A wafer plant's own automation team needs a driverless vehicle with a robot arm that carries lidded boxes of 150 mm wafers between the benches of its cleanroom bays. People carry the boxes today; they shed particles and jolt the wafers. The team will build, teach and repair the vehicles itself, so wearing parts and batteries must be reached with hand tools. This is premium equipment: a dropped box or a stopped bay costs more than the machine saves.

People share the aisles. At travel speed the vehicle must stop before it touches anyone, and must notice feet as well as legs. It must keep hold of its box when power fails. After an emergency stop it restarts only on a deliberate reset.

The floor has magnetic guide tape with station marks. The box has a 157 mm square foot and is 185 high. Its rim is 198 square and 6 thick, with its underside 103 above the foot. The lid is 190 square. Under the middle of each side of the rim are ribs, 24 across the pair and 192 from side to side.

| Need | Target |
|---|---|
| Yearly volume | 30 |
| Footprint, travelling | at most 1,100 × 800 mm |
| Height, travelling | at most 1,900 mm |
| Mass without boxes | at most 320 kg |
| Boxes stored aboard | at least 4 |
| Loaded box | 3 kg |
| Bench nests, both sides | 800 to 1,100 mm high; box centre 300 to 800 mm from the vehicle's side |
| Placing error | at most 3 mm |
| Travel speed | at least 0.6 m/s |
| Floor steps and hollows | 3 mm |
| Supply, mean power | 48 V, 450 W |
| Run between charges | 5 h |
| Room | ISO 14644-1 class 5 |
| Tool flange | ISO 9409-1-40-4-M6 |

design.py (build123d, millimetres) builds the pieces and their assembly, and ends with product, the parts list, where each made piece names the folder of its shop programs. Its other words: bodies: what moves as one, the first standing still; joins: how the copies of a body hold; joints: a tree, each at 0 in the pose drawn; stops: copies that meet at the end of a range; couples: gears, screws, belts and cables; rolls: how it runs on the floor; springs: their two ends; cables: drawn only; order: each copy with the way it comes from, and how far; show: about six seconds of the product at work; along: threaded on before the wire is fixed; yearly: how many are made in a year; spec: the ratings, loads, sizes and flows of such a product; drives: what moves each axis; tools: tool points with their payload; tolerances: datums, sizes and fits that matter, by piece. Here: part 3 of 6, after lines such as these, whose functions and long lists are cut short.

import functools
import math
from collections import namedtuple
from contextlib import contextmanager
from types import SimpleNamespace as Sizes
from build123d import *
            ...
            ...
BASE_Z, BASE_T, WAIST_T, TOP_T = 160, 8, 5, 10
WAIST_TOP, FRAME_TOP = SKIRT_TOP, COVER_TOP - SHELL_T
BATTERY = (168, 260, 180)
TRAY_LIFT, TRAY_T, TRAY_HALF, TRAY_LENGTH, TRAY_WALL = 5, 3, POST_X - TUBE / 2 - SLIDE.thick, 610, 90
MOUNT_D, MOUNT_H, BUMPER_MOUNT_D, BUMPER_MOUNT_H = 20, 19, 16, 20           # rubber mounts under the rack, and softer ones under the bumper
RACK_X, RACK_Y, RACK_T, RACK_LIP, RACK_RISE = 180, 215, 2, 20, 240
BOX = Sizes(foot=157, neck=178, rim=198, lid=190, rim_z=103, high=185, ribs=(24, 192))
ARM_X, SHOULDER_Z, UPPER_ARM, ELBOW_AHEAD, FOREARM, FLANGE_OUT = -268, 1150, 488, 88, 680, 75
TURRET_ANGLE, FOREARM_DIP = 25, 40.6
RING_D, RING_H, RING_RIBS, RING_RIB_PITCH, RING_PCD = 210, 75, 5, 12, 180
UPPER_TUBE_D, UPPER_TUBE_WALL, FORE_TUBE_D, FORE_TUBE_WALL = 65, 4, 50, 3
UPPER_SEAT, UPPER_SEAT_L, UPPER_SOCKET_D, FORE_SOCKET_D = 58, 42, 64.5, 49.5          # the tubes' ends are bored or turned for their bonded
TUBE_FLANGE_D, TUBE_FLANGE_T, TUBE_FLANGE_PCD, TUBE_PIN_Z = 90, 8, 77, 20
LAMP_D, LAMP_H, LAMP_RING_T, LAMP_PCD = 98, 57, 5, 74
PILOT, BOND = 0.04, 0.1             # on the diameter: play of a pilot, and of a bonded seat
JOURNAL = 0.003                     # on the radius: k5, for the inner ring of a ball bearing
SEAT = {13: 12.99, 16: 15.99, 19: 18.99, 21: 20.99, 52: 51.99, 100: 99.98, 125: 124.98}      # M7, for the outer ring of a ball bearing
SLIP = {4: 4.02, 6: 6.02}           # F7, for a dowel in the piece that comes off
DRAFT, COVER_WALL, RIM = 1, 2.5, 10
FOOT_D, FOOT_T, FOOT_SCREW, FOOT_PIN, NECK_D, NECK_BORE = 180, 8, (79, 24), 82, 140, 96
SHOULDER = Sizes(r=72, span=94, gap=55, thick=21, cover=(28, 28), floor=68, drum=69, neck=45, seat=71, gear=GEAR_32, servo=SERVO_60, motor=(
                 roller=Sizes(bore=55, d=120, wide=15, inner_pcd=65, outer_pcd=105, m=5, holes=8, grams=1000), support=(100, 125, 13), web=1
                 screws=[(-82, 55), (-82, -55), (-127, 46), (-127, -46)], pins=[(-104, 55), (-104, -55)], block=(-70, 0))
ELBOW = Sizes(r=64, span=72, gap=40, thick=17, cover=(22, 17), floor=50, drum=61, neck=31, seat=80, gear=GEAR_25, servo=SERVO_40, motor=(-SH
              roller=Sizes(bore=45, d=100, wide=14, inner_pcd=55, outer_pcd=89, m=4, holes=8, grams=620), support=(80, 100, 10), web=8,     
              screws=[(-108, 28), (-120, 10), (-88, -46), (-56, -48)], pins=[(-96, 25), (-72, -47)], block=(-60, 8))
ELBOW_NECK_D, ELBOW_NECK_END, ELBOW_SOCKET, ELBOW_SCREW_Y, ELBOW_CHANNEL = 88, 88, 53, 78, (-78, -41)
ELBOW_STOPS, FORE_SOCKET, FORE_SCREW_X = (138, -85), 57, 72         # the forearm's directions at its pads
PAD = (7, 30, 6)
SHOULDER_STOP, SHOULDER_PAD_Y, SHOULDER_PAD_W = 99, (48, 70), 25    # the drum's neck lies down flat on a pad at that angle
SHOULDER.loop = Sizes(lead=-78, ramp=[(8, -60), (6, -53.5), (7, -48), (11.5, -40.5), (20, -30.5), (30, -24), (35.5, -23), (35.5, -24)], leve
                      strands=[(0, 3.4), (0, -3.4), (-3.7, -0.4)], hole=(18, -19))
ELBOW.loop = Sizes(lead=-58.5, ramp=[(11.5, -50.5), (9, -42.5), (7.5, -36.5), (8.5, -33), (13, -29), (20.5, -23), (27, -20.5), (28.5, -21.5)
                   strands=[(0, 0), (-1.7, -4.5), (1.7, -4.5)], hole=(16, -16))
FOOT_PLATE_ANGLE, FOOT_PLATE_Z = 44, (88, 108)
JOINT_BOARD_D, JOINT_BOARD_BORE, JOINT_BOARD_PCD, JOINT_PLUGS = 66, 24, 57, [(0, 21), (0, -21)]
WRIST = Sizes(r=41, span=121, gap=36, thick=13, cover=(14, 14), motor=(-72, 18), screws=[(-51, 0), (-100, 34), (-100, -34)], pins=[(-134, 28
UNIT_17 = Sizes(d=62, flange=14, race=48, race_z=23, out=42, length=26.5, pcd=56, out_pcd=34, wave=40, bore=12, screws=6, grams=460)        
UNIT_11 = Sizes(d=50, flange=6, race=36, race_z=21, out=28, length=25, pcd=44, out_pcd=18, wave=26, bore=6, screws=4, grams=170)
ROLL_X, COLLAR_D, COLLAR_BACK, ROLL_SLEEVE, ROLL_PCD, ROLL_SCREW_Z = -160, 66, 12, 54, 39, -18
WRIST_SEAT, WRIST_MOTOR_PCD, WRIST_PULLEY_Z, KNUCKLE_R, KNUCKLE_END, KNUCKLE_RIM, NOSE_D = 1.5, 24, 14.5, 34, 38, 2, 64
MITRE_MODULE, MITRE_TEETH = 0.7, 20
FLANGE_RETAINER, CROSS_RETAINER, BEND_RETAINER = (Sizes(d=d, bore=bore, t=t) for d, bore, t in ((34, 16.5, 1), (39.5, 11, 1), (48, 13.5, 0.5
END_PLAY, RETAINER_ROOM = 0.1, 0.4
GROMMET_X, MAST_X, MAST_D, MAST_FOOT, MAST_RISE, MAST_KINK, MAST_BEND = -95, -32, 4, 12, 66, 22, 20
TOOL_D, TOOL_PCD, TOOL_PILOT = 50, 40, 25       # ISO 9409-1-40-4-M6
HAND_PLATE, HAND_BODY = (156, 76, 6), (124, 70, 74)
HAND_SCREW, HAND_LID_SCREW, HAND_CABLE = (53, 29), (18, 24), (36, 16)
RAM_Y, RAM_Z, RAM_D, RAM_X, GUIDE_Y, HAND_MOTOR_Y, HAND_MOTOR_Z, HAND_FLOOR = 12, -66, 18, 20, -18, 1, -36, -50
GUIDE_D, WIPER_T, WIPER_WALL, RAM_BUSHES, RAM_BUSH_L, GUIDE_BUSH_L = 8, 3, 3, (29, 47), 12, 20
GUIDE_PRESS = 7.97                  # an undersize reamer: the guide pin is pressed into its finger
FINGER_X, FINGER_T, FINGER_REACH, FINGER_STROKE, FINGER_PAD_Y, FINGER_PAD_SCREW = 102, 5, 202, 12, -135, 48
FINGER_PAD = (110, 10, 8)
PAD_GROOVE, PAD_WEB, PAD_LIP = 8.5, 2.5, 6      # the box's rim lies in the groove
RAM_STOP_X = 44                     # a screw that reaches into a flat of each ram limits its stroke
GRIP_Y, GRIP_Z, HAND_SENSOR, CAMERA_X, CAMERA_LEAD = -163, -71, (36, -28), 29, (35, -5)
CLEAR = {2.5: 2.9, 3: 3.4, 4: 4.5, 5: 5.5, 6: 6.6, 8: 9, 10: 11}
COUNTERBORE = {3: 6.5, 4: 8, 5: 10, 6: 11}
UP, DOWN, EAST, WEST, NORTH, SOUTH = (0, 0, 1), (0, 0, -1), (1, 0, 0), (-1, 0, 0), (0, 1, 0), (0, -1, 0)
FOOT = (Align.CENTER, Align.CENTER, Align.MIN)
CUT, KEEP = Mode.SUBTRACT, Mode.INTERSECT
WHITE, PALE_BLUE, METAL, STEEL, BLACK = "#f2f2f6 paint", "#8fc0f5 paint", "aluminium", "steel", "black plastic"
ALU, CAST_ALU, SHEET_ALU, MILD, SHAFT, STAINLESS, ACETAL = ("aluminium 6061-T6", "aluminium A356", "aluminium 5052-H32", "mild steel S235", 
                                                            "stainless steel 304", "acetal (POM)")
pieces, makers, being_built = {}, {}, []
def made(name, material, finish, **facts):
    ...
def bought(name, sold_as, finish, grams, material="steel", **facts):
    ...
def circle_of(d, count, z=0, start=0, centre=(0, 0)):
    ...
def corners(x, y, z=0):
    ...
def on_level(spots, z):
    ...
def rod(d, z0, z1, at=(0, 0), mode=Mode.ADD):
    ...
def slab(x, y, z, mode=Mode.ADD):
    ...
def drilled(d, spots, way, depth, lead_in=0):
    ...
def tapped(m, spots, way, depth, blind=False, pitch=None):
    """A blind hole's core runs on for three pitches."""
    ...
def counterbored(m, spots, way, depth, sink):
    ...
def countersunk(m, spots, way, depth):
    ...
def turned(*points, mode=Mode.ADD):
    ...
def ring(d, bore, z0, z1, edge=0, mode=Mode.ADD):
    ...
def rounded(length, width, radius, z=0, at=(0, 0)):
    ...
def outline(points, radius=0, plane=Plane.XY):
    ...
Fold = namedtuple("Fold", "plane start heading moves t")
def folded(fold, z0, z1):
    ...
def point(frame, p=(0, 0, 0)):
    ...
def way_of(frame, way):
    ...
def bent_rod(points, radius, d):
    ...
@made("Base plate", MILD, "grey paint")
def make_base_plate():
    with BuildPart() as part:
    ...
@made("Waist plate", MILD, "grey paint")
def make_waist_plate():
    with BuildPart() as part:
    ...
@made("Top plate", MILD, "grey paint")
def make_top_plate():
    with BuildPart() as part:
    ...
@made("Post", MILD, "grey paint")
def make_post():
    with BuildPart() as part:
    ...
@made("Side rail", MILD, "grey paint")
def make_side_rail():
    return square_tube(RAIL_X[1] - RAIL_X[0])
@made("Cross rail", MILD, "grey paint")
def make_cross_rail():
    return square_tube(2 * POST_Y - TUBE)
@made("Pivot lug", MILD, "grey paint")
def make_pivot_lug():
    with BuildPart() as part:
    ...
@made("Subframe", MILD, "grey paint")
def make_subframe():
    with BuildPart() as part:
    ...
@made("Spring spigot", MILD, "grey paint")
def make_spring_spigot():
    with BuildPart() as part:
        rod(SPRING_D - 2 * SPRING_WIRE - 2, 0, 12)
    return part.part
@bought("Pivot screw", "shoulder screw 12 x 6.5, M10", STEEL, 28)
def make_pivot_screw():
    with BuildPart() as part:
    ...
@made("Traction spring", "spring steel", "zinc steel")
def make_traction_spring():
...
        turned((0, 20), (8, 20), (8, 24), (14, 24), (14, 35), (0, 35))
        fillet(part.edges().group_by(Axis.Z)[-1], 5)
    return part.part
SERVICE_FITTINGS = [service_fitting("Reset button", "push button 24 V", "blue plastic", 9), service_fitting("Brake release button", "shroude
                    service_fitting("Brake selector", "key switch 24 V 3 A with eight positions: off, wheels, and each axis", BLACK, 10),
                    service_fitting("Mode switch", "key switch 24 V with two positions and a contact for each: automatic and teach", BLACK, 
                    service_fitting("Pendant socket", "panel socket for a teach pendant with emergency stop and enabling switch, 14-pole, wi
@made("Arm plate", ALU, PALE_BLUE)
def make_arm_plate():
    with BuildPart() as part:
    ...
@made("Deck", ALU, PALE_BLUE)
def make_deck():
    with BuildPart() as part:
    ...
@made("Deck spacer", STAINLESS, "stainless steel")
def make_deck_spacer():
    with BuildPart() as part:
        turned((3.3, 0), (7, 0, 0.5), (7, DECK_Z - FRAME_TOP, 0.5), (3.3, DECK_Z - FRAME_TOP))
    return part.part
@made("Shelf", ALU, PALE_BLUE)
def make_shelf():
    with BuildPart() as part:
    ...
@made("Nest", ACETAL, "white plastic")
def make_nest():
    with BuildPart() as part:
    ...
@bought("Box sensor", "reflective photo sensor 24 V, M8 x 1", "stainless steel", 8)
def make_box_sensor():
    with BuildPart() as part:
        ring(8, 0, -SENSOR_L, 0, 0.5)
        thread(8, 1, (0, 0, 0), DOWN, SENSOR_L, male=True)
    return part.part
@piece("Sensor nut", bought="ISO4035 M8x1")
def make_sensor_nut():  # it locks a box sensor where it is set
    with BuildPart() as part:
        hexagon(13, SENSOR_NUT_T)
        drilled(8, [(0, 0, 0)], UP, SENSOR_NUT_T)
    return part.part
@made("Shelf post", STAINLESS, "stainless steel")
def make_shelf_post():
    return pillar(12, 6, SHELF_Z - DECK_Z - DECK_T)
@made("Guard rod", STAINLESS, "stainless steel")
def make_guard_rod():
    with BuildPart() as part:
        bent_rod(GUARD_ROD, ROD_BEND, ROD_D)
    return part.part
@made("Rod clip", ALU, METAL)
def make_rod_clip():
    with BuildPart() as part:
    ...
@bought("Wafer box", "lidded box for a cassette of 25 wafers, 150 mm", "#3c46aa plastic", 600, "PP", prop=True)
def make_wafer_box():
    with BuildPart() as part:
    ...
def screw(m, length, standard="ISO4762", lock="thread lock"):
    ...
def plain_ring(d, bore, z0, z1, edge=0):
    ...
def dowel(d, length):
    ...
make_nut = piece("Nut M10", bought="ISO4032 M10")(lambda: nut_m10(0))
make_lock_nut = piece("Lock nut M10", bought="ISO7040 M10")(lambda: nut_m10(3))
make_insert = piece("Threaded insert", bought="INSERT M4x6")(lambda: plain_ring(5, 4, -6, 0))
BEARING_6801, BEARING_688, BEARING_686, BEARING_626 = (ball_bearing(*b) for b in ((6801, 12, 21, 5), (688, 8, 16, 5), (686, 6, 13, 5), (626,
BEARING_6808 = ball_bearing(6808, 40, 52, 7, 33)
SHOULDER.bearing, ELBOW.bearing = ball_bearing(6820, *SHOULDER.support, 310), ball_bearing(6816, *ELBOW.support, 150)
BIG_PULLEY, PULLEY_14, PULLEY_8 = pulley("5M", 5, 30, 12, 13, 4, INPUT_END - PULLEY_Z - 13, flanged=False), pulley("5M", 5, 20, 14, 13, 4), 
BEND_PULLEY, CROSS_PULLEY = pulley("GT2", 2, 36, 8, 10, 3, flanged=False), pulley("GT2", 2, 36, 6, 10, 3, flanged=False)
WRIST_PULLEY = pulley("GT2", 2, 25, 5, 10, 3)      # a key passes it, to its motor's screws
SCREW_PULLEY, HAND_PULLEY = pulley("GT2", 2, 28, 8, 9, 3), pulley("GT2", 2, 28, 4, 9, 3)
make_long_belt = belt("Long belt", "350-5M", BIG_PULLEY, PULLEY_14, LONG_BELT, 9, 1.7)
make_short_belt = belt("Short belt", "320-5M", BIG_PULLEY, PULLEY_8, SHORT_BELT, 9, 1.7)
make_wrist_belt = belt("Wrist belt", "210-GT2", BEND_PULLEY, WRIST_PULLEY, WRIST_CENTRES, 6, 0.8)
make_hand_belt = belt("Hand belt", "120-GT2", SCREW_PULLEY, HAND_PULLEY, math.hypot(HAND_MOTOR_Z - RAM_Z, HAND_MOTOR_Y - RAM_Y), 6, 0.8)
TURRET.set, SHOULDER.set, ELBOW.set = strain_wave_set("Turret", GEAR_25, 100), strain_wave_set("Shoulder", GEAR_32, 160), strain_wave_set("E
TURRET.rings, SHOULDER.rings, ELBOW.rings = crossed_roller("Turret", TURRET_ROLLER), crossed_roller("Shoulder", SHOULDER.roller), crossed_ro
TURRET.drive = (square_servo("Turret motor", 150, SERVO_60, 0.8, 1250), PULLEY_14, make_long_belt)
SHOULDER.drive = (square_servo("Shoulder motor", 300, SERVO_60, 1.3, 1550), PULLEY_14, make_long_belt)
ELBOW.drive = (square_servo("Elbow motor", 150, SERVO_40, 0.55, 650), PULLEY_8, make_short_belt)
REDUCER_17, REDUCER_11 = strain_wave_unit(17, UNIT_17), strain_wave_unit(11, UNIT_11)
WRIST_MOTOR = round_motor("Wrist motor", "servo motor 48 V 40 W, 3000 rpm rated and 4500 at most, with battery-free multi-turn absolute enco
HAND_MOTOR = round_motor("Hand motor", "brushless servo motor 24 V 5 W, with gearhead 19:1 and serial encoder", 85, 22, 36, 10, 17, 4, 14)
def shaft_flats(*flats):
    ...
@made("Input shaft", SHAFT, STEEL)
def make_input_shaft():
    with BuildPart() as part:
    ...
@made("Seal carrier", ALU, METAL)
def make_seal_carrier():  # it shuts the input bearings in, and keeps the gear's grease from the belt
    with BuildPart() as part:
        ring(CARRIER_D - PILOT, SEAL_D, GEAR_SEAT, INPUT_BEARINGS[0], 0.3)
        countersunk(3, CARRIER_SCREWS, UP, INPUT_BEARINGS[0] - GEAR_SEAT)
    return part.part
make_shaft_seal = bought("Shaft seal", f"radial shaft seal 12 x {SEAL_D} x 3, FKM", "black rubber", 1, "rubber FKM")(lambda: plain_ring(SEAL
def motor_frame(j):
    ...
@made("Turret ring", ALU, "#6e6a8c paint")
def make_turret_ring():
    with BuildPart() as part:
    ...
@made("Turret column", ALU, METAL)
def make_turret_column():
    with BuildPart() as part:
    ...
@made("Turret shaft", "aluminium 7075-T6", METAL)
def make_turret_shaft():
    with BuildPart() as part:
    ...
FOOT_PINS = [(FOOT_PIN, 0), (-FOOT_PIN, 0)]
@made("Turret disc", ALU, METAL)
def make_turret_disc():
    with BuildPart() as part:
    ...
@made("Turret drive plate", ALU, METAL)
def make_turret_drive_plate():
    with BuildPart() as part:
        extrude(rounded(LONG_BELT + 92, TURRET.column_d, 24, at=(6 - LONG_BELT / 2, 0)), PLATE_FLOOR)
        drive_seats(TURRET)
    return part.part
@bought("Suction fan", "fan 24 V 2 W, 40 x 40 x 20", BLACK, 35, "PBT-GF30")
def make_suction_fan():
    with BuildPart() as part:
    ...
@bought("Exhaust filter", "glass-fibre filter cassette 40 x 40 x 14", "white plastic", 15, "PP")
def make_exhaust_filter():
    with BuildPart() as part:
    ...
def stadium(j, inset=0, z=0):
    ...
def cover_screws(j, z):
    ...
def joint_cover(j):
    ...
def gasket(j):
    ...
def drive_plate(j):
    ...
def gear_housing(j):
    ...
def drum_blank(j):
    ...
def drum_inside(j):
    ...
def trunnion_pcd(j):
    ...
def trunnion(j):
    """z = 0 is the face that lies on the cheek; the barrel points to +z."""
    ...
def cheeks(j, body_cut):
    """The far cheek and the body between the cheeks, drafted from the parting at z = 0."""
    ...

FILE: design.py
def housing_seats(j):
    back = j.gap + j.thick
    extrude(stadium(j, -0.5, j.gap), 40, mode=CUT)
    extrude(stadium(j, RIM, -back), back - j.floor, mode=CUT)
    drilled(j.support[0], [(0, 0, -j.floor)], UP, j.floor - j.gap, 0.5)
    tapped(4, circle_of(trunnion_pcd(j), 4, -j.floor, 45), UP, j.floor - j.gap - 1)
    tapped(3, [(j.block[0], j.block[1] + y, -j.floor) for y in TRUNK_CONNECTOR.screws], UP, 6, blind=True)
    tapped(3, cover_screws(j, -back), UP, 7, blind=True)
    tapped(5, on_level(j.screws, j.gap), DOWN, 12, blind=True)
    drilled(6, on_level(j.pins, j.gap), DOWN, 11)


BLOCK_FLANGE, BLOCK_H = 5, 12


def connector(name, poles, grams, wide, length):  # its crimped contacts go in after the cable is threaded
    screws = (-length / 2 - 4, length / 2 + 4)

    def make_connector():
        with BuildPart() as part:
            extrude(rounded(wide, length + 16, 2), BLOCK_FLANGE)
            Box(wide, length, BLOCK_H, align=FOOT)
            drilled(CLEAR[3], [(0, y, 0) for y in screws], UP, BLOCK_FLANGE)
        return part.part
    return Sizes(make=bought(name, f"keyed harness connector, {poles}, plug and socket", "beige plastic", grams, "PA6")(make_connector), wide=wide, length=length, screws=screws)


TRUNK_CONNECTOR = connector("Trunk connector", "50-pole, 8 of 20 A and 42 of 4 A", 40, 14, 44)
HARNESS_CONNECTOR = connector("Harness connector", "36-pole 4 A", 20, 12, 28)


@made("Joint board", "FR4", "green plastic")
def make_joint_board():
    with BuildPart() as part:
        ring(JOINT_BOARD_D, JOINT_BOARD_BORE, 0, BOARD_T)
        with Locations(Rot(0, 0, 135)):         # it comes off the cables by this slot
            Box(JOINT_BOARD_D, 9, BOARD_T, align=(Align.MIN, Align.CENTER, Align.MIN), mode=CUT)
        drilled(3.2, circle_of(JOINT_BOARD_PCD, 3, 0, 60), UP, BOARD_T)
    return part.part


make_board_spacer = hex_spacer("Board spacer", 3, 5, 6, 4)


@made("Stop pad", "rubber", "white rubber")
def make_stop_pad():  # urethane
    with BuildPart() as part:
        Box(*PAD, align=FOOT)
    return part.part


# ---------------------------------------------------------------- shoulder and upper arm
FOOT_X = FRAME_TOP + RING_H - SHOULDER_Z
MOTOR_ROOM = [(-80, -46), (-80, 46), (-112, 46), (-147, 34), (-147, -34), (-112, -46)]
SHOULDER_GAP = outline([(-SHOULDER.shelf, -90), (90, -90), (90, 90), (-SHOULDER.shelf, 90)])


def shoulder_blank():
    with BuildPart() as part:
        add(cheeks(SHOULDER, SHOULDER_GAP))
        with Locations(Plane.YZ.offset(FOOT_X)):
            Cylinder(NECK_D / 2, -SHOULDER.span - 2 - FOOT_X, align=FOOT)
            Cylinder(FOOT_D / 2, FOOT_T, align=FOOT)
        with Locations(Plane.YZ.offset(FOOT_X + FOOT_T)):
            Cone(FOOT_D / 2, NECK_D / 2 - 1, 3.5, align=FOOT)
    return part.part


def shoulder_room():
    with BuildPart() as part:
        extrude(outline(MOTOR_ROOM[::-1], 8), 100, both=True)
        with Locations(Plane.YZ.offset(FOOT_X - 20)):
            Cylinder(NECK_BORE / 2, -118 - FOOT_X + 20, align=FOOT)
    return part.part


@made("Shoulder housing", CAST_ALU, WHITE)
def make_shoulder_housing():
    with BuildPart() as part:
        add(shoulder_blank())
        add(shoulder_room(), mode=CUT)
        housing_seats(SHOULDER)
        drilled(CLEAR[6], [(FOOT_X, y, z) for y, z, _ in corners(*FOOT_SCREW)], EAST, FOOT_T + 1)
        drilled(COUNTERBORE[6], [(FOOT_X + FOOT_T, y, z) for y, z, _ in corners(*FOOT_SCREW)], EAST, 4)
        drilled(SLIP[6], [(FOOT_X, y, z) for y, z in FOOT_PINS], EAST, FOOT_T + 4)
    return part.part


@made("Shoulder pad", "rubber", "white rubber")
def make_shoulder_pad():  # it stands on the housing's shelf, y up; urethane
    with BuildPart() as part:
        inner, outer = SHOULDER_PAD_Y
        top = [(x, SHOULDER.shelf - (SHOULDER.neck - x * cos(SHOULDER_STOP)) / sin(SHOULDER_STOP)) for x in (outer, inner)]
        extrude(outline([(inner, 0), (outer, 0), *top], 1), SHOULDER_PAD_W / 2, both=True)
    return part.part


FOOT_PLATE_R = NECK_D / 2 + BOND
FOOT_PLATE = Fold(Plane.XY, circle_of(2 * FOOT_PLATE_R + 2, 1, 0, -FOOT_PLATE_ANGLE / 2)[0][:2], 90 - FOOT_PLATE_ANGLE / 2, [(FOOT_PLATE_ANGLE, FOOT_PLATE_R)], 1)


@made("Foot plate", SHEET_ALU, "black paint")
def make_foot_plate():
    with BuildPart() as part:
        folded(FOOT_PLATE, *FOOT_PLATE_Z)
    return part.part


@made("Shoulder drum", CAST_ALU, WHITE)
def make_shoulder_drum():
    with BuildPart() as part:
        j = SHOULDER
        add(drum_blank(j))
        drum_inside(j)
        drilled(58, [(j.seat, 0, 0)], WEST, 3, 0.5)
        drilled(j.loop.hole[0], [(j.seat, 0, j.loop.hole[1])], WEST, 16)
        tapped(6, [(j.seat, y, z) for y, z, _ in circle_of(TUBE_FLANGE_PCD, 4, 0, 45)], WEST, 21)
    return part.part


@made("Shoulder drive plate", ALU, WHITE)
def make_shoulder_drive_plate():
    return drive_plate(SHOULDER)


@made("Shoulder gear housing", ALU, METAL)
def make_shoulder_gear_housing():
    return gear_housing(SHOULDER)


@made("Shoulder trunnion", ALU, METAL)
def make_shoulder_trunnion():
    return trunnion(SHOULDER)


@made("Shoulder cover", "PA12", PALE_BLUE)
def make_shoulder_cover():
    return joint_cover(SHOULDER)


@made("Shoulder gasket", "foam", "light grey rubber")
def make_shoulder_gasket():  # closed-cell EPDM
    return gasket(SHOULDER)


UPPER_TUBE_Z, UPPER_BORE = SHOULDER.seat + TUBE_FLANGE_T, UPPER_TUBE_D - 2 * UPPER_TUBE_WALL
UPPER_TUBE_L = UPPER_ARM - ELBOW_SOCKET - UPPER_TUBE_Z
LAMP_TOP = UPPER_ARM - ELBOW_NECK_END
LAMP_LEAD_Z = LAMP_TOP - 22


def radial(r, z, count=4, start=45):
    """Spots round a tube along Z, each with the way inward."""
    return [(p, (-p[0] / r, -p[1] / r, 0)) for p in circle_of(2 * r, count, z, start)]


@made("Tube flange", ALU, WHITE)
def make_tube_flange():
    with BuildPart() as part:
        spigot, pilot = (UPPER_SEAT - BOND) / 2, (58 - PILOT) / 2
        turned((25.5, -2.5, 1), (pilot, -2.5, 0.5), (pilot, 0), (TUBE_FLANGE_D / 2, 0, 0.5), (TUBE_FLANGE_D / 2, TUBE_FLANGE_T, 1), (spigot, TUBE_FLANGE_T), (spigot, 48, 1), (25.5, 48, 1))
        drilled(CLEAR[6], circle_of(TUBE_FLANGE_PCD, 4, 0, 45), UP, TUBE_FLANGE_T)
        for spot, way in radial(spigot, TUBE_FLANGE_T + TUBE_PIN_Z, 2, 0):
            drilled(4, [spot], way, 4)
    return part.part


@made("Upper arm tube", ALU, WHITE)
def make_upper_arm_tube():
    with BuildPart() as part:
        r, spigot, step = UPPER_TUBE_D / 2, (UPPER_SOCKET_D - BOND) / 2, LAMP_TOP - UPPER_TUBE_Z - 1
        turned((UPPER_BORE / 2, 0), (r, 0), (r, step), (spigot, step), (spigot, UPPER_TUBE_L, 0.5), (UPPER_BORE / 2, UPPER_TUBE_L))
        drilled(UPPER_SEAT, [(0, 0, 0)], UP, UPPER_SEAT_L, 0.4)
        for spot, way in radial(r, TUBE_PIN_Z, 2, 0):
            drilled(4, [spot], way, 5)
        for spot, way in radial(spigot, UPPER_ARM - ELBOW_SCREW_Y - UPPER_TUBE_Z):
            tapped(4, [spot], way, 5)
        drilled(6, [(-r, 0, LAMP_LEAD_Z - UPPER_TUBE_Z)], EAST, 5)
    return part.part


LAMP_SPIGOT = 3


@made("Lamp ring", ALU, "#3a3040 paint")
def make_lamp_ring():
    with BuildPart() as part:
        bore, top = UPPER_TUBE_D / 2 + 0.15, LAMP_RING_T + LAMP_SPIGOT
        turned((bore, 0, 0.5), (LAMP_D / 2, 0, 1), (LAMP_D / 2, LAMP_RING_T), (LAMP_D / 2 - 4.2, LAMP_RING_T), (LAMP_D / 2 - 4.2, top, 0.5), (bore, top, 0.5))
        tapped(2.5, circle_of(LAMP_PCD, 4, top, 45), DOWN, 5.5, blind=True)
        tapped(3, [(0, LAMP_D / 2, LAMP_RING_T / 2)], SOUTH, LAMP_D / 2 - bore + 0.2)
    return part.part


@made("Lamp lens", "acrylic", "#c8101e plastic")
def make_lamp_lens():
    with BuildPart() as part:
        ring(LAMP_D - 2, LAMP_D - 8, 0, LAMP_H - 2 * LAMP_RING_T)
    return part.part


LAMP_BOARD_D, LAMP_BOARD_BORE, LAMP_PLUG_R = 88, 66, 39


@made("Lamp board", "FR4", "green plastic")
def make_lamp_board():  # half a ring, so that it comes off the tube
    with BuildPart() as part:
        ring(LAMP_BOARD_D, LAMP_BOARD_BORE, 0, BOARD_T)
        slab((-LAMP_D, LAMP_D), (-LAMP_D, 0.5), (0, BOARD_T), CUT)
        drilled(2.7, circle_of(LAMP_PCD, 4, 0, 45)[:2], UP, BOARD_T)
    return part.part


@bought("Nylon spacer", "nylon spacer 5 x 3.1 x 3", "white plastic", 0.1, "PA6")
def make_nylon_spacer():
    return plain_ring(5, 3.1, 0, 3)


# ---------------------------------------------------------------- elbow and forearm
PAD_FACE = ELBOW.neck + PAD[2]
ELBOW_PADS = [Rot(0, 0, angle) * Pos(57.5, side * PAD_FACE, 0) * Rot(side * 90, 0, 0) for angle, side in zip(ELBOW_STOPS, (1, -1))]


def elbow_gap():
    """The room that drum and forearm sweep between the cheeks."""
    with BuildSketch() as sketch:
        Circle(ELBOW.drum + 3)
        for angle in (*ELBOW_STOPS, 70, 25, -25):
            with Locations(Rot(0, 0, angle)):
                Rectangle(150, 2 * PAD_FACE, align=(Align.MIN, Align.CENTER))
        Polygon((0, 0), *[(200 * cos(a), 200 * sin(a)) for a in (ELBOW_STOPS[1], 0, 70, ELBOW_STOPS[0])], align=None)
    return sketch.sketch


def elbow_blank():
    with BuildPart() as part:
        add(cheeks(ELBOW, elbow_gap()))
        with BuildPart(Plane.XZ, mode=Mode.PRIVATE) as neck:
            with Locations((-ELBOW_AHEAD, 0, 15)):
                Cylinder(ELBOW_NECK_D / 2, ELBOW_NECK_END - 15, align=FOOT)
            extrude(elbow_gap(), 50, both=True, mode=CUT)
        add(neck.part)
    return part.part


def elbow_room():
    with BuildPart() as part:
        rod(56, -80, 80, ELBOW.motor)
    return part.part


NECK_FRAME = Pos(-ELBOW_AHEAD, 0, 0) * Rot(-90, 0, 0)          # z up the upper arm


@made("Elbow housing", CAST_ALU, WHITE)
def make_elbow_housing():
    with BuildPart() as part:
        add(elbow_blank())
        add(elbow_room(), mode=CUT)
        housing_seats(ELBOW)
        mouth = (-ELBOW_AHEAD, -ELBOW_NECK_END, 0)
        drilled(UPPER_SOCKET_D, [mouth], NORTH, ELBOW_NECK_END - ELBOW_SOCKET, 1)
        drilled(42, [mouth], NORTH, ELBOW_NECK_END - 30)
        drilled(16, [(*ELBOW_CHANNEL, -ELBOW.floor)], UP, ELBOW.floor - 5)
        for spot, way in radial(ELBOW_NECK_D / 2, -ELBOW_SCREW_Y):
            countersunk(4, [point(NECK_FRAME, spot)], way_of(NECK_FRAME, way), 13)
    return part.part


ALONG_X = Rot(0, 90, 0)


@made("Elbow drum", CAST_ALU, WHITE)
def make_elbow_drum():
    with BuildPart() as part:
        j = ELBOW
        add(drum_blank(j))
        drum_inside(j)
        drilled(FORE_SOCKET_D, [(j.seat, 0, 0)], WEST, j.seat - FORE_SOCKET, 1)
        drilled(j.loop.hole[0], [(FORE_SOCKET, 0, j.loop.hole[1])], WEST, 13)
        for spot, way in radial(j.neck, FORE_SCREW_X):
            countersunk(3, [point(ALONG_X, spot)], way_of(ALONG_X, way), 7)
    return part.part


@made("Elbow drive plate", ALU, WHITE)
def make_elbow_drive_plate():
    return drive_plate(ELBOW)


@made("Elbow gear housing", ALU, METAL)
def make_elbow_gear_housing():
    return gear_housing(ELBOW)


@made("Elbow trunnion", ALU, METAL)
def make_elbow_trunnion():
    return trunnion(ELBOW)


@made("Elbow cover", "PA12", PALE_BLUE)
def make_elbow_cover():
    return joint_cover(ELBOW)


@made("Elbow gasket", "foam", "light grey rubber")
def make_elbow_gasket():  # closed-cell EPDM
    return gasket(ELBOW)


FORE_TUBE_L = FOREARM + ROLL_X - COLLAR_BACK - FORE_SOCKET
FORE_BORE, FORE_SEAT, FORE_SEAT_L = FORE_TUBE_D - 2 * FORE_TUBE_WALL, 45.5, 76


@made("Forearm tube", ALU, WHITE)
def make_forearm_tube():
    with BuildPart() as part:
        r, spigot, step = FORE_TUBE_D / 2, (FORE_SOCKET_D - BOND) / 2, ELBOW.seat - FORE_SOCKET + 1
        turned((FORE_BORE / 2, 0), (spigot, 0, 0.5), (spigot, step), (r, step), (r, FORE_TUBE_L), (FORE_BORE / 2, FORE_TUBE_L))
        drilled(FORE_SEAT, [(0, 0, FORE_TUBE_L)], DOWN, FORE_SEAT_L, 0.4)
        for spot, way in radial(spigot, FORE_SCREW_X - FORE_SOCKET):
            tapped(3, [spot], way, 4)
        for spot, way in radial(r, FORE_TUBE_L + COLLAR_BACK + ROLL_SCREW_Z):
            countersunk(3, [spot], way, 3.5)
    return part.part


# ---------------------------------------------------------------- forearm roll: z = 0 is the reducer's input face
STATOR_D, STATOR_Z, ROLL_CAP_T, ROLL_BRAKE_T, ROLL_ENCODER_T = 33, (-46, -24), 5, 16, 8
ROLL_BRAKE_Z, ROLL_LEAD = -ROLL_SLEEVE - ROLL_CAP_T, (-13.6, 0)
ROLL_END = ROLL_BRAKE_Z - ROLL_BRAKE_T - ROLL_ENCODER_T
ROLL_MOTOR = "frameless servo motor 48 V 40 W, 33 x 22"
ROLL_BRAKE, ROLL_ENCODER = "hollow spring-applied brake 24 V 0.15 N m", "hollow battery-free multi-turn absolute encoder 5 V"


@made("Roll housing", ALU, WHITE)
def make_roll_housing():
    with BuildPart() as part:
        spigot, r = (FORE_SEAT - BOND) / 2, COLLAR_D / 2
        turned((STATOR_D / 2, -ROLL_SLEEVE, 0.5), (spigot, -ROLL_SLEEVE, 1), (spigot, -COLLAR_BACK), (r, -COLLAR_BACK, 1), (r, 13, 0.5), (UNIT_17.d / 2, 13, 0.5), (UNIT_17.d / 2, 0), (9, 0),
               (9, -15), (SEAT[21] / 2, -15), (SEAT[21] / 2, -22, 0.3), (STATOR_D / 2 - 1.5, -22), (STATOR_D / 2 - 1.5, STATOR_Z[1]), (STATOR_D / 2, STATOR_Z[1]))
        tapped(3, circle_of(UNIT_17.pcd, 6, 0, 30), DOWN, 7.5, blind=True)
        tapped(2.5, circle_of(ROLL_PCD, 3, -ROLL_SLEEVE), UP, 7.5, blind=True)
        for spot, way in radial(spigot, ROLL_SCREW_Z):
            tapped(3, [spot], way, 7, blind=True)
    return part.part


@made("Roll cap", ALU, METAL)
def make_roll_cap():
    with BuildPart() as part:
        pilot = (STATOR_D - PILOT) / 2
        turned((9, ROLL_BRAKE_Z), (22, ROLL_BRAKE_Z, 0.5), (22, -ROLL_SLEEVE), (pilot, -ROLL_SLEEVE), (pilot, -ROLL_SLEEVE + 4, 0.5), (SEAT[21] / 2, -ROLL_SLEEVE + 4, 0.3),
               (SEAT[21] / 2, -ROLL_SLEEVE - 1.3), (9, -ROLL_SLEEVE - 1.3))
        drilled(CLEAR[2.5], circle_of(ROLL_PCD, 3, ROLL_BRAKE_Z), UP, ROLL_CAP_T)
        drilled(4, [(*ROLL_LEAD, ROLL_BRAKE_Z)], UP, ROLL_CAP_T + 4)
    return part.part


@made("Roll shaft", SHAFT, STEEL)
def make_roll_shaft():
    with BuildPart() as part:
        r, rear = 6 + JOURNAL, 4 - ROLL_SLEEVE
        turned((4.5, ROLL_END), (5.99, ROLL_END, 0.4), (5.99, rear - 6), (r, rear - 6), (r, rear), (7, rear, 0.3), (7, -20), (r, -20), (r, -14), (5.99, -14), (5.99, 10, 0.4), (4.5, 10))
    return part.part


def roll_case(z0, z1):
    with BuildPart() as part:
        ring(44, 22.2, z0, z1, 0.5)
        drilled(CLEAR[2.5], circle_of(ROLL_PCD, 3, z0), UP, z1 - z0)
        drilled(3.3, [(*ROLL_LEAD, z0)], UP, z1 - z0)
    return part.part


make_roll_stator = bought("Roll stator", ROLL_MOTOR, "copper", 85)(lambda: plain_ring(STATOR_D, 20, *STATOR_Z, 0.3))
make_roll_rotor = bought("Roll rotor", ROLL_MOTOR, STEEL, 22)(lambda: plain_ring(19.2, 14 + BOND / 2, *STATOR_Z, 0.3))
make_roll_brake = bought("Roll brake", ROLL_BRAKE, "black paint", 95)(lambda: roll_case(ROLL_BRAKE_Z - ROLL_BRAKE_T, ROLL_BRAKE_Z))
make_roll_brake_hub = bought("Roll brake hub", ROLL_BRAKE, STEEL, 15)(lambda: plain_ring(22, 12 + BOND / 2, ROLL_BRAKE_Z - 10, ROLL_BRAKE_Z - 1, 0.3))
make_roll_encoder = bought("Roll encoder", ROLL_ENCODER, BLACK, 15, "PBT-GF30")(lambda: roll_case(ROLL_END, ROLL_END + ROLL_ENCODER_T))
make_roll_encoder_disc = bought("Roll encoder disc", ROLL_ENCODER, STEEL, 6)(lambda: plain_ring(22, 12 + BOND / 2, ROLL_END + 1, ROLL_END + 7, 0.3))
ROLL_SEAT = ROLL_X + UNIT_17.length
WRIST_WEB = 7


@made("Cable tube", STAINLESS, "stainless steel")
def make_cable_tube():
    with BuildPart() as part:
        ring(8, 7, ROLL_END - 4, UNIT_17.length + WRIST_WEB)
    return part.part


@bought("Stop sleeve", "steel spacer 5.5 x 3.2 x 3", STEEL, 0.4)
def make_stop_sleeve():
    return plain_ring(5.5, 3.2, 0, 3)


# ---------------------------------------------------------------- wrist
BEND_SEAT = WRIST.gap + WRIST_SEAT - UNIT_17.length       # the level of the bend reducer's output face
ROLL_PIN = (ROLL_SEAT - 2, -UNIT_17.pcd / 2, 0)
DRIVER_HOLES = [(-44, y, z) for y, z, _ in circle_of(UNIT_17.out_pcd, 4, 0, 45)]

@bought("Blanking plug", "rubber blanking plug for a 7 mm hole", "light grey rubber", 0.4, "rubber")
def make_blanking_plug():  # the wrist is shut, so that the fan keeps it under the room's pressure
    with BuildPart() as part:
        turned((0, -6), (3.65, -6, 0.5), (3.65, 0), (5, 0), (5, 1.5, 0.5), (0, 1.5))
    return part.part


@made("Wrist body", ALU, WHITE)
def make_wrist_body():
    with BuildPart() as part:
        j, (mx, my), back = WRIST, WRIST.motor, ROLL_SEAT + WRIST_WEB
        extrude(stadium(j), j.gap, both=True)
        extrude(outline([(-44, -18), (-58, -50), (60, -50), (60, 50), (-58, 50), (-44, 18)]), j.gap, both=True, mode=CUT)
        with BuildSketch() as room:
            with Locations((mx, my), (mx, -my)):
                Circle(18.5)
            with Locations(((back + mx) / 2, 0)):
                Rectangle(mx - back, 54)
            fillet([v for v in room.vertices() if v.X < back + 1], 7)
        extrude(amount=j.gap, both=True, mode=CUT)
        drilled(COLLAR_D + 1, [(ROLL_SEAT - 2, 0, 0)], WEST, 30)
        drilled(UNIT_17.out, [(ROLL_SEAT - 2, 0, 0)], EAST, 2, 0.3)
        drilled(8 + BOND / 2, [(ROLL_SEAT, 0, 0)], EAST, WRIST_WEB, 0.4)
        drilled(CLEAR[3], [(ROLL_SEAT, y, z) for y, z, _ in circle_of(UNIT_17.out_pcd, 4, 0, 45)], EAST, WRIST_WEB)
        drilled(4 + PILOT, [ROLL_PIN], EAST, 10.5)
        drilled(7, DRIVER_HOLES, WEST, 16)
        drilled(10, [(GROMMET_X, j.r, 0)], SOUTH, 15)
        for side in (1, -1):
            tapped(4, on_level(j.screws, side * j.gap), (0, 0, -side), 10, blind=True)
            drilled(4, on_level(j.pins, side * j.gap), (0, 0, -side), 7)
    return part.part


def wrist_plate():
    """What both side plates share; z = 0 lies on the body."""
    j = WRIST
    extrude(stadium(j), j.thick)
    with Locations(motor_frame(j) * Pos(0, 0, 6)):
        Cylinder(17, j.thick, align=FOOT, mode=CUT)
    with BuildSketch() as slots:
        with Locations(motor_frame(j)):
            SlotCenterToCenter(2, 16.2)
            with Locations(*circle_of(WRIST_MOTOR_PCD, 2, 0, 90)):
                SlotCenterToCenter(2, CLEAR[3])
    extrude(slots.sketch, j.thick, mode=CUT)
    counterbored(4, on_level(j.screws, j.thick), DOWN, j.thick, 5)
    drilled(SLIP[4], on_level(j.pins, 0), UP, j.thick)
    tapped(3, cover_screws(j, j.thick), DOWN, 7, blind=True)


BEND_BEARINGS = WRIST_SEAT + BEND_RETAINER.t + END_PLAY


@made("Wrist drive plate", ALU, WHITE)
def make_wrist_drive_plate():
    with BuildPart() as part:
        wrist_plate()
        drilled(UNIT_17.d, [(0, 0, 0)], UP, WRIST_SEAT, 0.3)
        drilled(BEND_RETAINER.d + RETAINER_ROOM, [(0, 0, WRIST_SEAT)], UP, BEND_RETAINER.t)
        drilled(SEAT[16], [(0, 0, WRIST_SEAT + BEND_RETAINER.t)], UP, END_PLAY + 10, 0.3)
        drilled(13, [(0, 0, 0)], UP, WRIST.thick)
        tapped(3, circle_of(UNIT_17.pcd, 6, WRIST_SEAT, 30), UP, WRIST.thick - WRIST_SEAT)
    return part.part


MAST_SPOT = (MAST_X, -WRIST.r, WRIST.thick / 2)


@made("Wrist bearing plate", ALU, WHITE)
def make_wrist_bearing_plate():
    with BuildPart() as part:
        wrist_plate()
        drilled(SEAT[52], [(0, 0, 0)], UP, 7, 0.5)
        drilled(48, [(0, 0, 0)], UP, WRIST.thick)
        extrude(rounded(HARNESS_CONNECTOR.wide + 6, HARNESS_CONNECTOR.length + 2, 3.5, at=WRIST.block), WRIST.thick, mode=CUT)      # the plugs are drawn out here, and joined outside
        tapped(3, [(WRIST.block[0], y, 0) for y in HARNESS_CONNECTOR.screws], UP, WRIST.thick)
        drilled(MAST_D + BOND, [MAST_SPOT], NORTH, 11)
    return part.part


@made("Wrist cover", "PA12", PALE_BLUE)
def make_wrist_cover():
    return joint_cover(WRIST)


@made("Wrist gasket", "foam", "light grey rubber")
def make_wrist_gasket():  # closed-cell EPDM
    return gasket(WRIST)


WRIST_SHAFT_END = WRIST_PULLEY_Z + 10


@made("Bend shaft", SHAFT, STEEL)
def make_bend_shaft():
    with BuildPart() as part:
        turned((0, WRIST_SEAT - 10), (6, WRIST_SEAT - 10, 0.4), (6, WRIST_SEAT - 1), (5.2, WRIST_SEAT - 1), (5.2, BEND_BEARINGS), (4 + JOURNAL, BEND_BEARINGS), (4 + JOURNAL, WRIST.thick), (3.99, WRIST.thick),
               (3.99, WRIST_SHAFT_END, 0.4), (0, WRIST_SHAFT_END))
        shaft_flats((8, WRIST_PULLEY_Z + 2, WRIST_SHAFT_END))
    return part.part


KNUCKLE_HALF, TRUNNION_END = WRIST.gap - 1, 47
FLANGE_BEARINGS, CROSS_BEARINGS = (17, KNUCKLE_END - FLANGE_RETAINER.t - END_PLAY - 6), (20, TRUNNION_END - END_PLAY - 5)


def retainer(r, screws=()):
    """It bears on a bearing's outer ring only."""
    with BuildPart() as part:
        ring(r.d, r.bore, 0, r.t)
        for spot in screws:
            drilled(CLEAR[3], [spot], UP, r.t)
    return part.part


@made("Flange retainer", STAINLESS, "stainless steel")
def make_flange_retainer():  # the flange's reducer holds it in the knuckle's recess
    return retainer(FLANGE_RETAINER)


@made("Cross retainer", STAINLESS, "stainless steel")
def make_cross_retainer():  # it lies under the heads of the trunnion's screws
    return retainer(CROSS_RETAINER, circle_of(UNIT_17.out_pcd, 4, 0, 45))


@made("Bend retainer", STAINLESS, "stainless steel")
def make_bend_retainer():  # the bend's reducer holds it in the drive plate's recess
    return retainer(BEND_RETAINER)


@made("Knuckle", ALU, WHITE)
def make_knuckle():
    with BuildPart() as part:
        with BuildSketch():
            Circle(KNUCKLE_R)
            add(Face(Wire.make_polygon([(KNUCKLE_R * sin(15), -KNUCKLE_R * cos(15)), (KNUCKLE_END + KNUCKLE_RIM, -28), (KNUCKLE_END + KNUCKLE_RIM, 28), (KNUCKLE_R * sin(15), KNUCKLE_R * cos(15))])))
        extrude(amount=KNUCKLE_HALF, both=True)
        rod(UNIT_17.d + 1.5, BEND_SEAT + 2, KNUCKLE_HALF, mode=CUT)
        drilled(UNIT_17.out, [(0, 0, BEND_SEAT + 2)], DOWN, 2, 0.3)
        drilled(20, [(0, 0, -KNUCKLE_HALF)], UP, 2 * KNUCKLE_HALF, 0.5)
        drilled(4, circle_of(UNIT_17.out_pcd, 4, BEND_SEAT, 45), DOWN, 2 * KNUCKLE_HALF)
        drilled(UNIT_11.d, [(KNUCKLE_END + KNUCKLE_RIM, 0, 0)], WEST, KNUCKLE_RIM, 0.3)        # the reducer's pilot, bored with the bearings' seat
        drilled(FLANGE_RETAINER.d + RETAINER_ROOM, [(KNUCKLE_END, 0, 0)], WEST, FLANGE_RETAINER.t)
        drilled(SEAT[19], [(KNUCKLE_END - FLANGE_RETAINER.t, 0, 0)], WEST, KNUCKLE_END - FLANGE_RETAINER.t - FLANGE_BEARINGS[0], 0.5)
        drilled(16, [(KNUCKLE_END, 0, 0)], WEST, KNUCKLE_END - 4)
        tapped(3, [(KNUCKLE_END, y, z) for y, z, _ in circle_of(UNIT_11.pcd, 4, 0, 45)], WEST, 7, blind=True)
    return part.part


@made("Wrist trunnion", ALU, METAL)
def make_wrist_trunnion():  # z from the wrist centre outward
    with BuildPart() as part:
        pilot = (20 - PILOT) / 2
        turned((5.5, 18), (pilot, 18, 0.5), (pilot, KNUCKLE_HALF), (20 + JOURNAL, KNUCKLE_HALF, 0.5), (20 + JOURNAL, TRUNNION_END, 0.5), (SEAT[13] / 2, TRUNNION_END, 0.3),
               (SEAT[13] / 2, CROSS_BEARINGS[0]), (5.5, CROSS_BEARINGS[0]))
        drilled(CLEAR[3], circle_of(UNIT_17.out_pcd, 4, TRUNNION_END, 45), DOWN, TRUNNION_END - KNUCKLE_HALF)
    return part.part


MITRE_R, MITRE_TOE, MITRE_SCREW_Z, MITRE_BACK = MITRE_MODULE * MITRE_TEETH / 2, 0.7, 11.5, 14.5


def mitre_shaft(bearings, wide, end, end_d):
    """z from the apex of the mitre gears."""
    r = 3 + JOURNAL
    turned((0, 6), (2.49, 6, 0.3), (2.49, MITRE_BACK), (r, MITRE_BACK, 0.2), (r, bearings[0] + wide), (4, bearings[0] + wide), (4, bearings[1]), (r, bearings[1]), (r, bearings[1] + wide + 1),
           (end_d / 2, bearings[1] + wide + 1.1), (end_d / 2, end, 0.3), (0, end))
    shaft_flats((5, 6, MITRE_BACK - 1))


@made("Cross shaft", SHAFT, STEEL)
def make_cross_shaft():
    with BuildPart() as part:
        end = WRIST.gap + WRIST_SHAFT_END
        mitre_shaft(CROSS_BEARINGS, 5, end, 5.98)
        shaft_flats((6, end - 8, end))
    return part.part


@made("Flange shaft", SHAFT, STEEL)
def make_flange_shaft():
    with BuildPart() as part:
        mitre_shaft(FLANGE_BEARINGS, 6, KNUCKLE_END + 10, 5.98)
    return part.part


@bought("Mitre gear", "mitre gear, module 0.7, 20 teeth, bore 5, hardened", STEEL, 7)
def make_mitre_gear():  # the apex is the origin
    def tooth(scale):
        corners_of = [(-1.25, 0.8), (-0.5, 0.8), (0, 0.7), (0.5, 0.52), (1, 0.29)]          # height over the pitch cone and half width, in modules
        spots = [(MITRE_R + h * MITRE_MODULE * cos(45), side * w * MITRE_MODULE, MITRE_R - h * MITRE_MODULE * sin(45)) for side in (1, -1) for h, w in corners_of[::side]]
        return Wire.make_polygon([Vector(p) * scale for p in spots])
    root = (MITRE_R - 1.2 * MITRE_MODULE * cos(45), MITRE_R + 1.2 * MITRE_MODULE * sin(45))
    with BuildPart() as part:
        turned((2.5, root[1] * MITRE_TOE), (root[0] * MITRE_TOE, root[1] * MITRE_TOE), root, (5.5, 8.5), (5.5, MITRE_BACK), (2.5, MITRE_BACK))
        with PolarLocations(0, MITRE_TEETH):
            add(Solid.make_loft([tooth(MITRE_TOE + 0.01), tooth(0.99)], ruled=True))
        tapped(3, [(5.5, 0, MITRE_SCREW_Z)], WEST, 3.6)
    return part.part


NOSE_FLOOR, TOOL_FACE = 14, FLANGE_OUT - KNUCKLE_END


@made("Wrist nose", ALU, WHITE)
def make_wrist_nose():
    with BuildPart() as part:
        u, end = UNIT_11, TOOL_FACE - 2
        turned((u.d / 2, KNUCKLE_RIM + 0.3, 0.5), (NOSE_D / 2, KNUCKLE_RIM + 0.3, 1), (NOSE_D / 2, end, 1), (TOOL_D / 2 + 1, end, 0.5), (TOOL_D / 2 + 1, NOSE_FLOOR), (u.race / 2 + 0.5, NOSE_FLOOR), (u.race / 2 + 0.5, u.flange), (u.d / 2, u.flange))
        drilled(CLEAR[3], circle_of(u.pcd, 4, NOSE_FLOOR, 45), DOWN, NOSE_FLOOR - u.flange)
    return part.part


@made("Tool flange", "aluminium 7075-T6", METAL)
def make_tool_flange():  # ISO 9409-1-40-4-M6
    with BuildPart() as part:
        u = UNIT_11
        turned((0, u.length), (u.out / 2, u.length), (u.out / 2, u.length - 2, 0.3), (TOOL_D / 2, u.length - 2, 0.5), (TOOL_D / 2, TOOL_FACE, 0.5), (TOOL_PILOT / 2, TOOL_FACE, 0.5), (TOOL_PILOT / 2, TOOL_FACE - 8), (0, TOOL_FACE - 8))
        drilled(CLEAR[3], circle_of(u.out_pcd, 4, u.length, 45), UP, 6)
        tapped(6, circle_of(TOOL_PCD, 4, TOOL_FACE, 45), DOWN, TOOL_FACE - u.length + 2)
        drilled(6, [(TOOL_PCD / 2, 0, TOOL_FACE)], DOWN, 8)
    return part.part


MAST = [(0, 0, -10), (0, 0, MAST_FOOT), (-MAST_RISE * sin(MAST_KINK), 0, MAST_FOOT + MAST_RISE * cos(MAST_KINK))]


@made("Cable mast", "stainless spring steel 301", "black paint")
def make_cable_mast():
    with BuildPart() as part:
        bent_rod(MAST, MAST_BEND, MAST_D)
    return part.part


@made("Mast clip", ALU, WHITE)
def make_mast_clip():
    with BuildPart() as part:
        Box(12, 12, 20, align=FOOT)
        drilled(MAST_D + BOND, [(0, 0, 0)], UP, 8)
        drilled(8, [(-6, 0, 14)], EAST, 12)
    return part.part


@bought("Grommet", "cable grommet for a 10 mm hole, bore 5", "black rubber", 1, "rubber")
def make_grommet():
    with BuildPart() as part:
        turned((2.5, -6), (5.2, -6, 0.5), (5.2, 0), (7.5, 0), (7.5, 4, 1.5), (2.5, 4))
    return part.part


# ---------------------------------------------------------------- hand
HAND_TOP, HAND_BOTTOM, HAND_HALF = -HAND_PLATE[2], -HAND_PLATE[2] - HAND_BODY[2], HAND_BODY[0] / 2
HAND_LID_T, HAND_BRACKET_X, HAND_BRACKET_T, SCREW_BEARING_X = 3, -7, 1.5, 12
HAND_BRACKET_SCREWS = [(-27, -18), (-17, -18)]
HAND_BRACKET = Fold(Plane.XZ, (-32, 0), 0, [32 + HAND_BRACKET_X - 2 * HAND_BRACKET_T, (90, HAND_BRACKET_T), 26], HAND_BRACKET_T)
CAMERA_SCREWS = [(CAMERA_X, 12), (CAMERA_X, -12)]
HAND_BLOCK, GUIDE_BUSH_X = (24, 0), HAND_HALF - WIPER_T - GUIDE_BUSH_L
RAM_STOPS = [(RAM_STOP_X, RAM_Y), (-RAM_STOP_X, RAM_Y)]


@made("Hand plate", ALU, WHITE)
def make_hand_plate():
    with BuildPart() as part:
        extrude(rounded(*HAND_PLATE[:2], 6), HAND_TOP)
        turned((0, 0), ((TOOL_PILOT - PILOT) / 2, 0), ((TOOL_PILOT - PILOT) / 2, 4, 0.5), (0, 4))
        drilled(CLEAR[6], circle_of(TOOL_PCD, 4, 0, 45), DOWN, -HAND_TOP)
        drilled(SLIP[6], [(TOOL_PCD / 2, 0, 0)], DOWN, -HAND_TOP)
        drilled(10, [(*HAND_CABLE, 0)], DOWN, -HAND_TOP)
        tapped(4, corners(*HAND_SCREW), DOWN, -HAND_TOP)
    return part.part


@made("Hand body", ALU, WHITE)
def make_hand_body():
    with BuildPart() as part:
        extrude(rounded(*HAND_BODY[:2], 5, HAND_TOP), -HAND_BODY[2])
        extrude(rounded(100, 56, 14, HAND_TOP), HAND_FLOOR - HAND_TOP, mode=CUT)
        extrude(rounded(20, 36, 7, HAND_FLOOR, (0, RAM_Y - 2)), HAND_BOTTOM - HAND_FLOOR, mode=CUT)
        for side in (1, -1):
            end, inward = side * HAND_HALF, (-side, 0, 0)
            for d, y, bush_x, end_x in ((RAM_D, RAM_Y, RAM_BUSHES[0], RAM_X - 1), (GUIDE_D, GUIDE_Y, GUIDE_BUSH_X, 25)):
                drilled(d + 2 * WIPER_WALL, [(end, y, RAM_Z)], inward, WIPER_T, 0.3)
                drilled(d + 2, [(end - side * WIPER_T, y, RAM_Z)], inward, HAND_HALF - WIPER_T - bush_x, 0.3)
                drilled(d + 0.5, [(end, y, RAM_Z)], inward, HAND_HALF - end_x)
            drilled(SEAT[16], [(end, RAM_Y, RAM_Z)], inward, HAND_HALF - SCREW_BEARING_X)
            drilled(13, [(end, RAM_Y, RAM_Z)], inward, HAND_HALF - 10)
            tapped(8, [(side * HAND_SENSOR[0], -HAND_BODY[1] / 2, HAND_SENSOR[1])], NORTH, 9, pitch=1)
        counterbored(4, corners(*HAND_SCREW, HAND_BOTTOM), UP, HAND_BODY[2], 30)
        tapped(3, on_level(HAND_BRACKET_SCREWS + [(HAND_BLOCK[0], y) for y in HARNESS_CONNECTOR.screws], HAND_FLOOR), DOWN, 5.5, blind=True)
        tapped(3, corners(*HAND_LID_SCREW, HAND_BOTTOM), UP, 6, blind=True)
        tapped(4, on_level(RAM_STOPS, HAND_BOTTOM), UP, 6)
        drilled(4, on_level(CAMERA_SCREWS, HAND_BOTTOM), UP, 1.5)
        drilled(8, [(*CAMERA_LEAD, HAND_FLOOR)], DOWN, HAND_FLOOR - HAND_BOTTOM)
    return part.part


@made("Hand lid", SHEET_ALU, WHITE)
def make_hand_lid():
    with BuildPart() as part:
        extrude(rounded(*HAND_BODY[:2], 5), -HAND_LID_T)
        drilled(CLEAR[3], corners(*HAND_LID_SCREW), DOWN, HAND_LID_T)
        drilled(8, [(*CAMERA_LEAD, 0), *corners(*HAND_SCREW)], DOWN, HAND_LID_T)
        drilled(CLEAR[4], on_level(RAM_STOPS, 0), DOWN, HAND_LID_T)
        tapped(3, on_level(CAMERA_SCREWS, 0), DOWN, HAND_LID_T)
    return part.part


@made("Motor bracket", STAINLESS, "stainless steel")
def make_motor_bracket():
    with BuildPart() as part:
        folded(HAND_BRACKET, -16, 25)
        for y, d in ((0, 10.4), (8.5, CLEAR[3]), (-8.5, CLEAR[3])):
            drilled(d, [(HAND_BRACKET_X, HAND_MOTOR_Y + y, HAND_MOTOR_Z - HAND_FLOOR)], WEST, HAND_BRACKET_T)
        with BuildSketch():         # the bracket slides to tension the belt, and is screwed down from above
            with Locations(*HAND_BRACKET_SCREWS):
                SlotCenterToCenter(4, CLEAR[3], 90)
        extrude(amount=HAND_BRACKET_T, mode=CUT)
    return part.part


def bush(name, d, length):
    return bought(name, f"dry-running polymer bush {d} x {d + 2} x {length}", "grey plastic", round(0.0045 * (d + 1) * length, 1), "PA6")(lambda: plain_ring(d + 2.04, d + 0.04, 0, length, 0.2))


def wiper(name, d):
    outside = d + 2 * WIPER_WALL
    return bought(name, f"rod wiper {d} x {outside} x {WIPER_T}, urethane", "black rubber", round(0.035 * (d + 3), 1), "rubber")(lambda: plain_ring(outside + 0.2, d, 0, WIPER_T))


make_ram_bush, make_guide_bush = bush("Ram bush", RAM_D, RAM_BUSH_L), bush("Guide bush", GUIDE_D, GUIDE_BUSH_L)
make_ram_wiper, make_guide_wiper = wiper("Ram wiper", RAM_D), wiper("Guide wiper", GUIDE_D)
make_guide_pin = bought("Guide pin", f"hardened stainless dowel pin ISO 8734, {GUIDE_D} m6 x 80", "stainless steel", 31, "stainless steel 420")(lambda: plain_ring(GUIDE_D, 0, 0, 80, 0.8))


@bought("Hand camera", "CCD camera module 5 V with lens", BLACK, 40, "aluminium")
def make_hand_camera():
    with BuildPart() as part:
        extrude(rounded(20, 32, 3), 5)
        ring(16, 0, 5, 20, 1)
        drilled(CLEAR[3], [(0, y, 0) for _, y in CAMERA_SCREWS], UP, 5)
    return part.part


LEAD, NUT_D, NUT_L = 1.5, 12, 10
LEAD_SCREW = "lead screw Tr8 x 1.5, right and left hand, with two bronze nuts"


@bought("Lead screw", LEAD_SCREW, STEEL, 35)
def make_lead_screw():
    with BuildPart() as part:
        ring(8 - PILOT / 2, 0, -48, 48, 0.5)
        shaft_flats((8, -4, 4))
    return part.part


make_lead_nut = bought("Lead nut", LEAD_SCREW, "brass", 5, "bronze")(lambda: plain_ring(NUT_D - BOND / 2, 8.1, 0, NUT_L, 0.4))


@made("Ram", "stainless steel 303", "stainless steel")
def make_ram():
    with BuildPart() as part:
        r, length = RAM_D / 2 - 0.015, FINGER_X - RAM_X
        turned((NUT_D / 2, 0, 0.3), (r, 0, 0.5), (r, length, 0.5), (5.98, length), (5.98, length + FINGER_T - 0.5, 0.5), (0, length + FINGER_T - 0.5), (0, 34), (4.5, 34), (4.5, NUT_L), (NUT_D / 2, NUT_L))
        tapped(5, [(0, 0, length + FINGER_T - 0.5)], DOWN, 12, blind=True)
        slab((6.8, RAM_D), (-RAM_D, RAM_D), (RAM_STOP_X - RAM_X - FINGER_STROKE - 2, RAM_STOP_X - RAM_X + 2), CUT)
    return part.part


@made("Ram cap", "brass C360", "brass")
def make_ram_cap():
    with BuildPart() as part:
        turned((2.75, 0), (12, 0), (12, 3, 1), (2.75, 3))
    return part.part


FINGER_PAD_SCREWS = [(FINGER_PAD_Y - RAM_Y + s * FINGER_PAD_SCREW, GRIP_Z - RAM_Z - FINGER_PAD[2] / 2) for s in (1, -1)]


@made("Finger", "aluminium 7075-T6", "#7d7868 paint")
def make_finger():  # x runs back from the ram's axis, y up
    with BuildPart() as part:
        with BuildSketch() as sketch:
            add(outline([(-FINGER_REACH, -14), (0, -14), (0, 10), (-FINGER_REACH, 10)], 2))
            add(outline([(-42, -14), (-28, -27), (24, -27), (16, -64), (34, -64), (62, -8), (62, 8), (34, 68), (16, 68), (24, 25), (-26, 25), (-42, 10)], 3))
        extrude(amount=FINGER_T)
        drilled(12, [(0, 0, 0)], UP, FINGER_T)
        drilled(GUIDE_PRESS, [(GUIDE_Y - RAM_Y, 0, 0)], UP, FINGER_T)
        drilled(CLEAR[3], on_level(FINGER_PAD_SCREWS, 0), UP, FINGER_T)
    return part.part


@made("Finger pad", ACETAL, "grey plastic")
def make_finger_pad():  # its ledge hooks under the box's rim and its lip lies over it; one notch takes the box's ribs, on the left or the right finger
    with BuildPart() as part:
        length, deep, thick = FINGER_PAD
        along, lip = (-length / 2, length / 2), thick / 2 + PAD_GROOVE
        slab(along, (0, deep), (-thick / 2, thick / 2))
        half, floor = BOX.ribs[0] / 2 + 1, FINGER_X - BOX.ribs[1] / 2 - 1
        for x in (GRIP_Y - FINGER_PAD_Y, FINGER_PAD_Y - GRIP_Y):
            notch = [(x + side * (half + wider), y) for side in (1, -1) for wider, y in ((0, floor), (0, deep - 1.5), (2, deep + 0.5))[::side]]
            extrude(outline(notch), thick, both=True, mode=CUT)
        slab(along, (0, PAD_WEB), (thick / 2, lip))
        slab(along, (0, PAD_LIP), (lip, lip + PAD_LIP))
        tapped(3, [(s * FINGER_PAD_SCREW, 0, 0) for s in (1, -1)], NORTH, deep)
    return part.part


# ---------------------------------------------------------------- where each copy stands, on which body, and in what order it goes in
places, bodies, joins, order = {}, {"frame": []}, [], []
open_steps = [order]


def step(names, frame, way, travel):
    """way: where the copies come from, in frame; a list of moves is a path."""
    how = {"in_place": way} if isinstance(way, str) else {"path": [way_of(frame, move) for move in way]} if isinstance(way, list) else {"from": way_of(frame, way), "travel": travel}
    open_steps[-1].append({"put": names, **how})


def stand(make, at, body, **joined):
    places.setdefault(make.name, []).append(at)
    copy = f"{make.name}-{len(places[make.name])}"
    bodies.setdefault(body, []).append(copy)
    joins.extend([copy, other, kind] for kind, others in joined.items() for other in ([others] if isinstance(others, str) else others))
    return copy


def put(make, at, body="frame", way=UP, travel=60, **joined):
    """way is in the copy's own coordinates."""
    copy = stand(make, at, body, **joined)
    step([copy], at, way, travel)
    return copy


def put_unit(parts, way=UP, travel=60):
    """The parts of one bought unit, each (piece, place, body), in one step."""
    copies = [stand(*part) for part in parts]
    step(copies, parts[0][1], way, travel)
    return copies


def put_bearing(rings, at, housing, shaft_body, body, way, travel=30):
    outer, inner = put_unit([(rings[0], at, body), (rings[1], at, shaft_body)], way, travel)
    joins.append([outer, housing, "press"])
    return inner


def fasten(m, length, frame, spots, way=DOWN, body="frame", standard="ISO4762", sunk=0, beside=None, lock="thread lock"):
    """Screws whose heads bear at spots, and that are driven along way; under a roof they come in from beside."""
    copies = [stand(screw(m, length, standard, lock), frame * Plane(p, z_dir=-Vector(way)).location, body) for p in spots]
    travel = length + sunk + 2
    step(copies, frame, [tuple(Vector(way) * -travel), beside] if beside else tuple(-Vector(way)), travel)
    return copies


def pins(d, length, frame, spots, body, into, way=UP):
    return [put(dowel(d, length), frame * Plane(p, z_dir=way).location, body, UP, length + 5, press=into) for p in spots]


@contextmanager
def aside(name, frame, way=UP, travel=100):
    """What is put inside is built on the bench, and then goes in as one."""
    open_steps.append([])
    yield
    steps = open_steps.pop()
    open_steps[-1].append({"group": name, "steps": steps})
    step([f"@{name}"], frame, way, travel)

def copies(name):
    return [at * makers[name]() for at in places[name]]


ORIGIN, FLIP, BUTTON, SUNK, SET = Pos(), Rot(180, 0, 0), "ISO7380", "ISO10642", "ISO4026"
ARM = Pos(ARM_X, 0, 0) * Rot(0, 0, TURRET_ANGLE)
AT_RING, AT_TURRET, AT_UPPER = Pos(ARM_X, 0, FRAME_TOP), ARM * Pos(0, 0, FRAME_TOP), ARM * Pos(0, 0, SHOULDER_Z)
AT_SHOULDER = AT_UPPER * Rot(90, 0, 0) * Rot(0, 0, 90)
AT_ELBOW = AT_UPPER * Pos(ELBOW_AHEAD, 0, UPPER_ARM) * Rot(90, 0, 0)
AT_FOREARM = AT_ELBOW * Rot(0, 0, -FOREARM_DIP)
AT_WRIST = AT_FOREARM * Pos(FOREARM, 0, 0)
AT_ROLL = AT_WRIST * Pos(ROLL_X, 0, 0) * ALONG_X
AT_KNUCKLE = AT_WRIST * Rot(0, 0, FOREARM_DIP - 90)
AT_NOSE = AT_KNUCKLE * Pos(KNUCKLE_END, 0, 0) * ALONG_X
AT_HAND = Pos(point(AT_NOSE, (0, 0, TOOL_FACE)))
POWER_Z = WAIST_TOP + MOUNT_H
CONTROL_Z = POWER_Z + RACK_RISE
TRAY_Z = BASE_Z + BASE_T + TRAY_LIFT
BATTERY_Z, BATTERY_X = TRAY_Z + TRAY_T, BATTERY[0] / 2 + 0.1
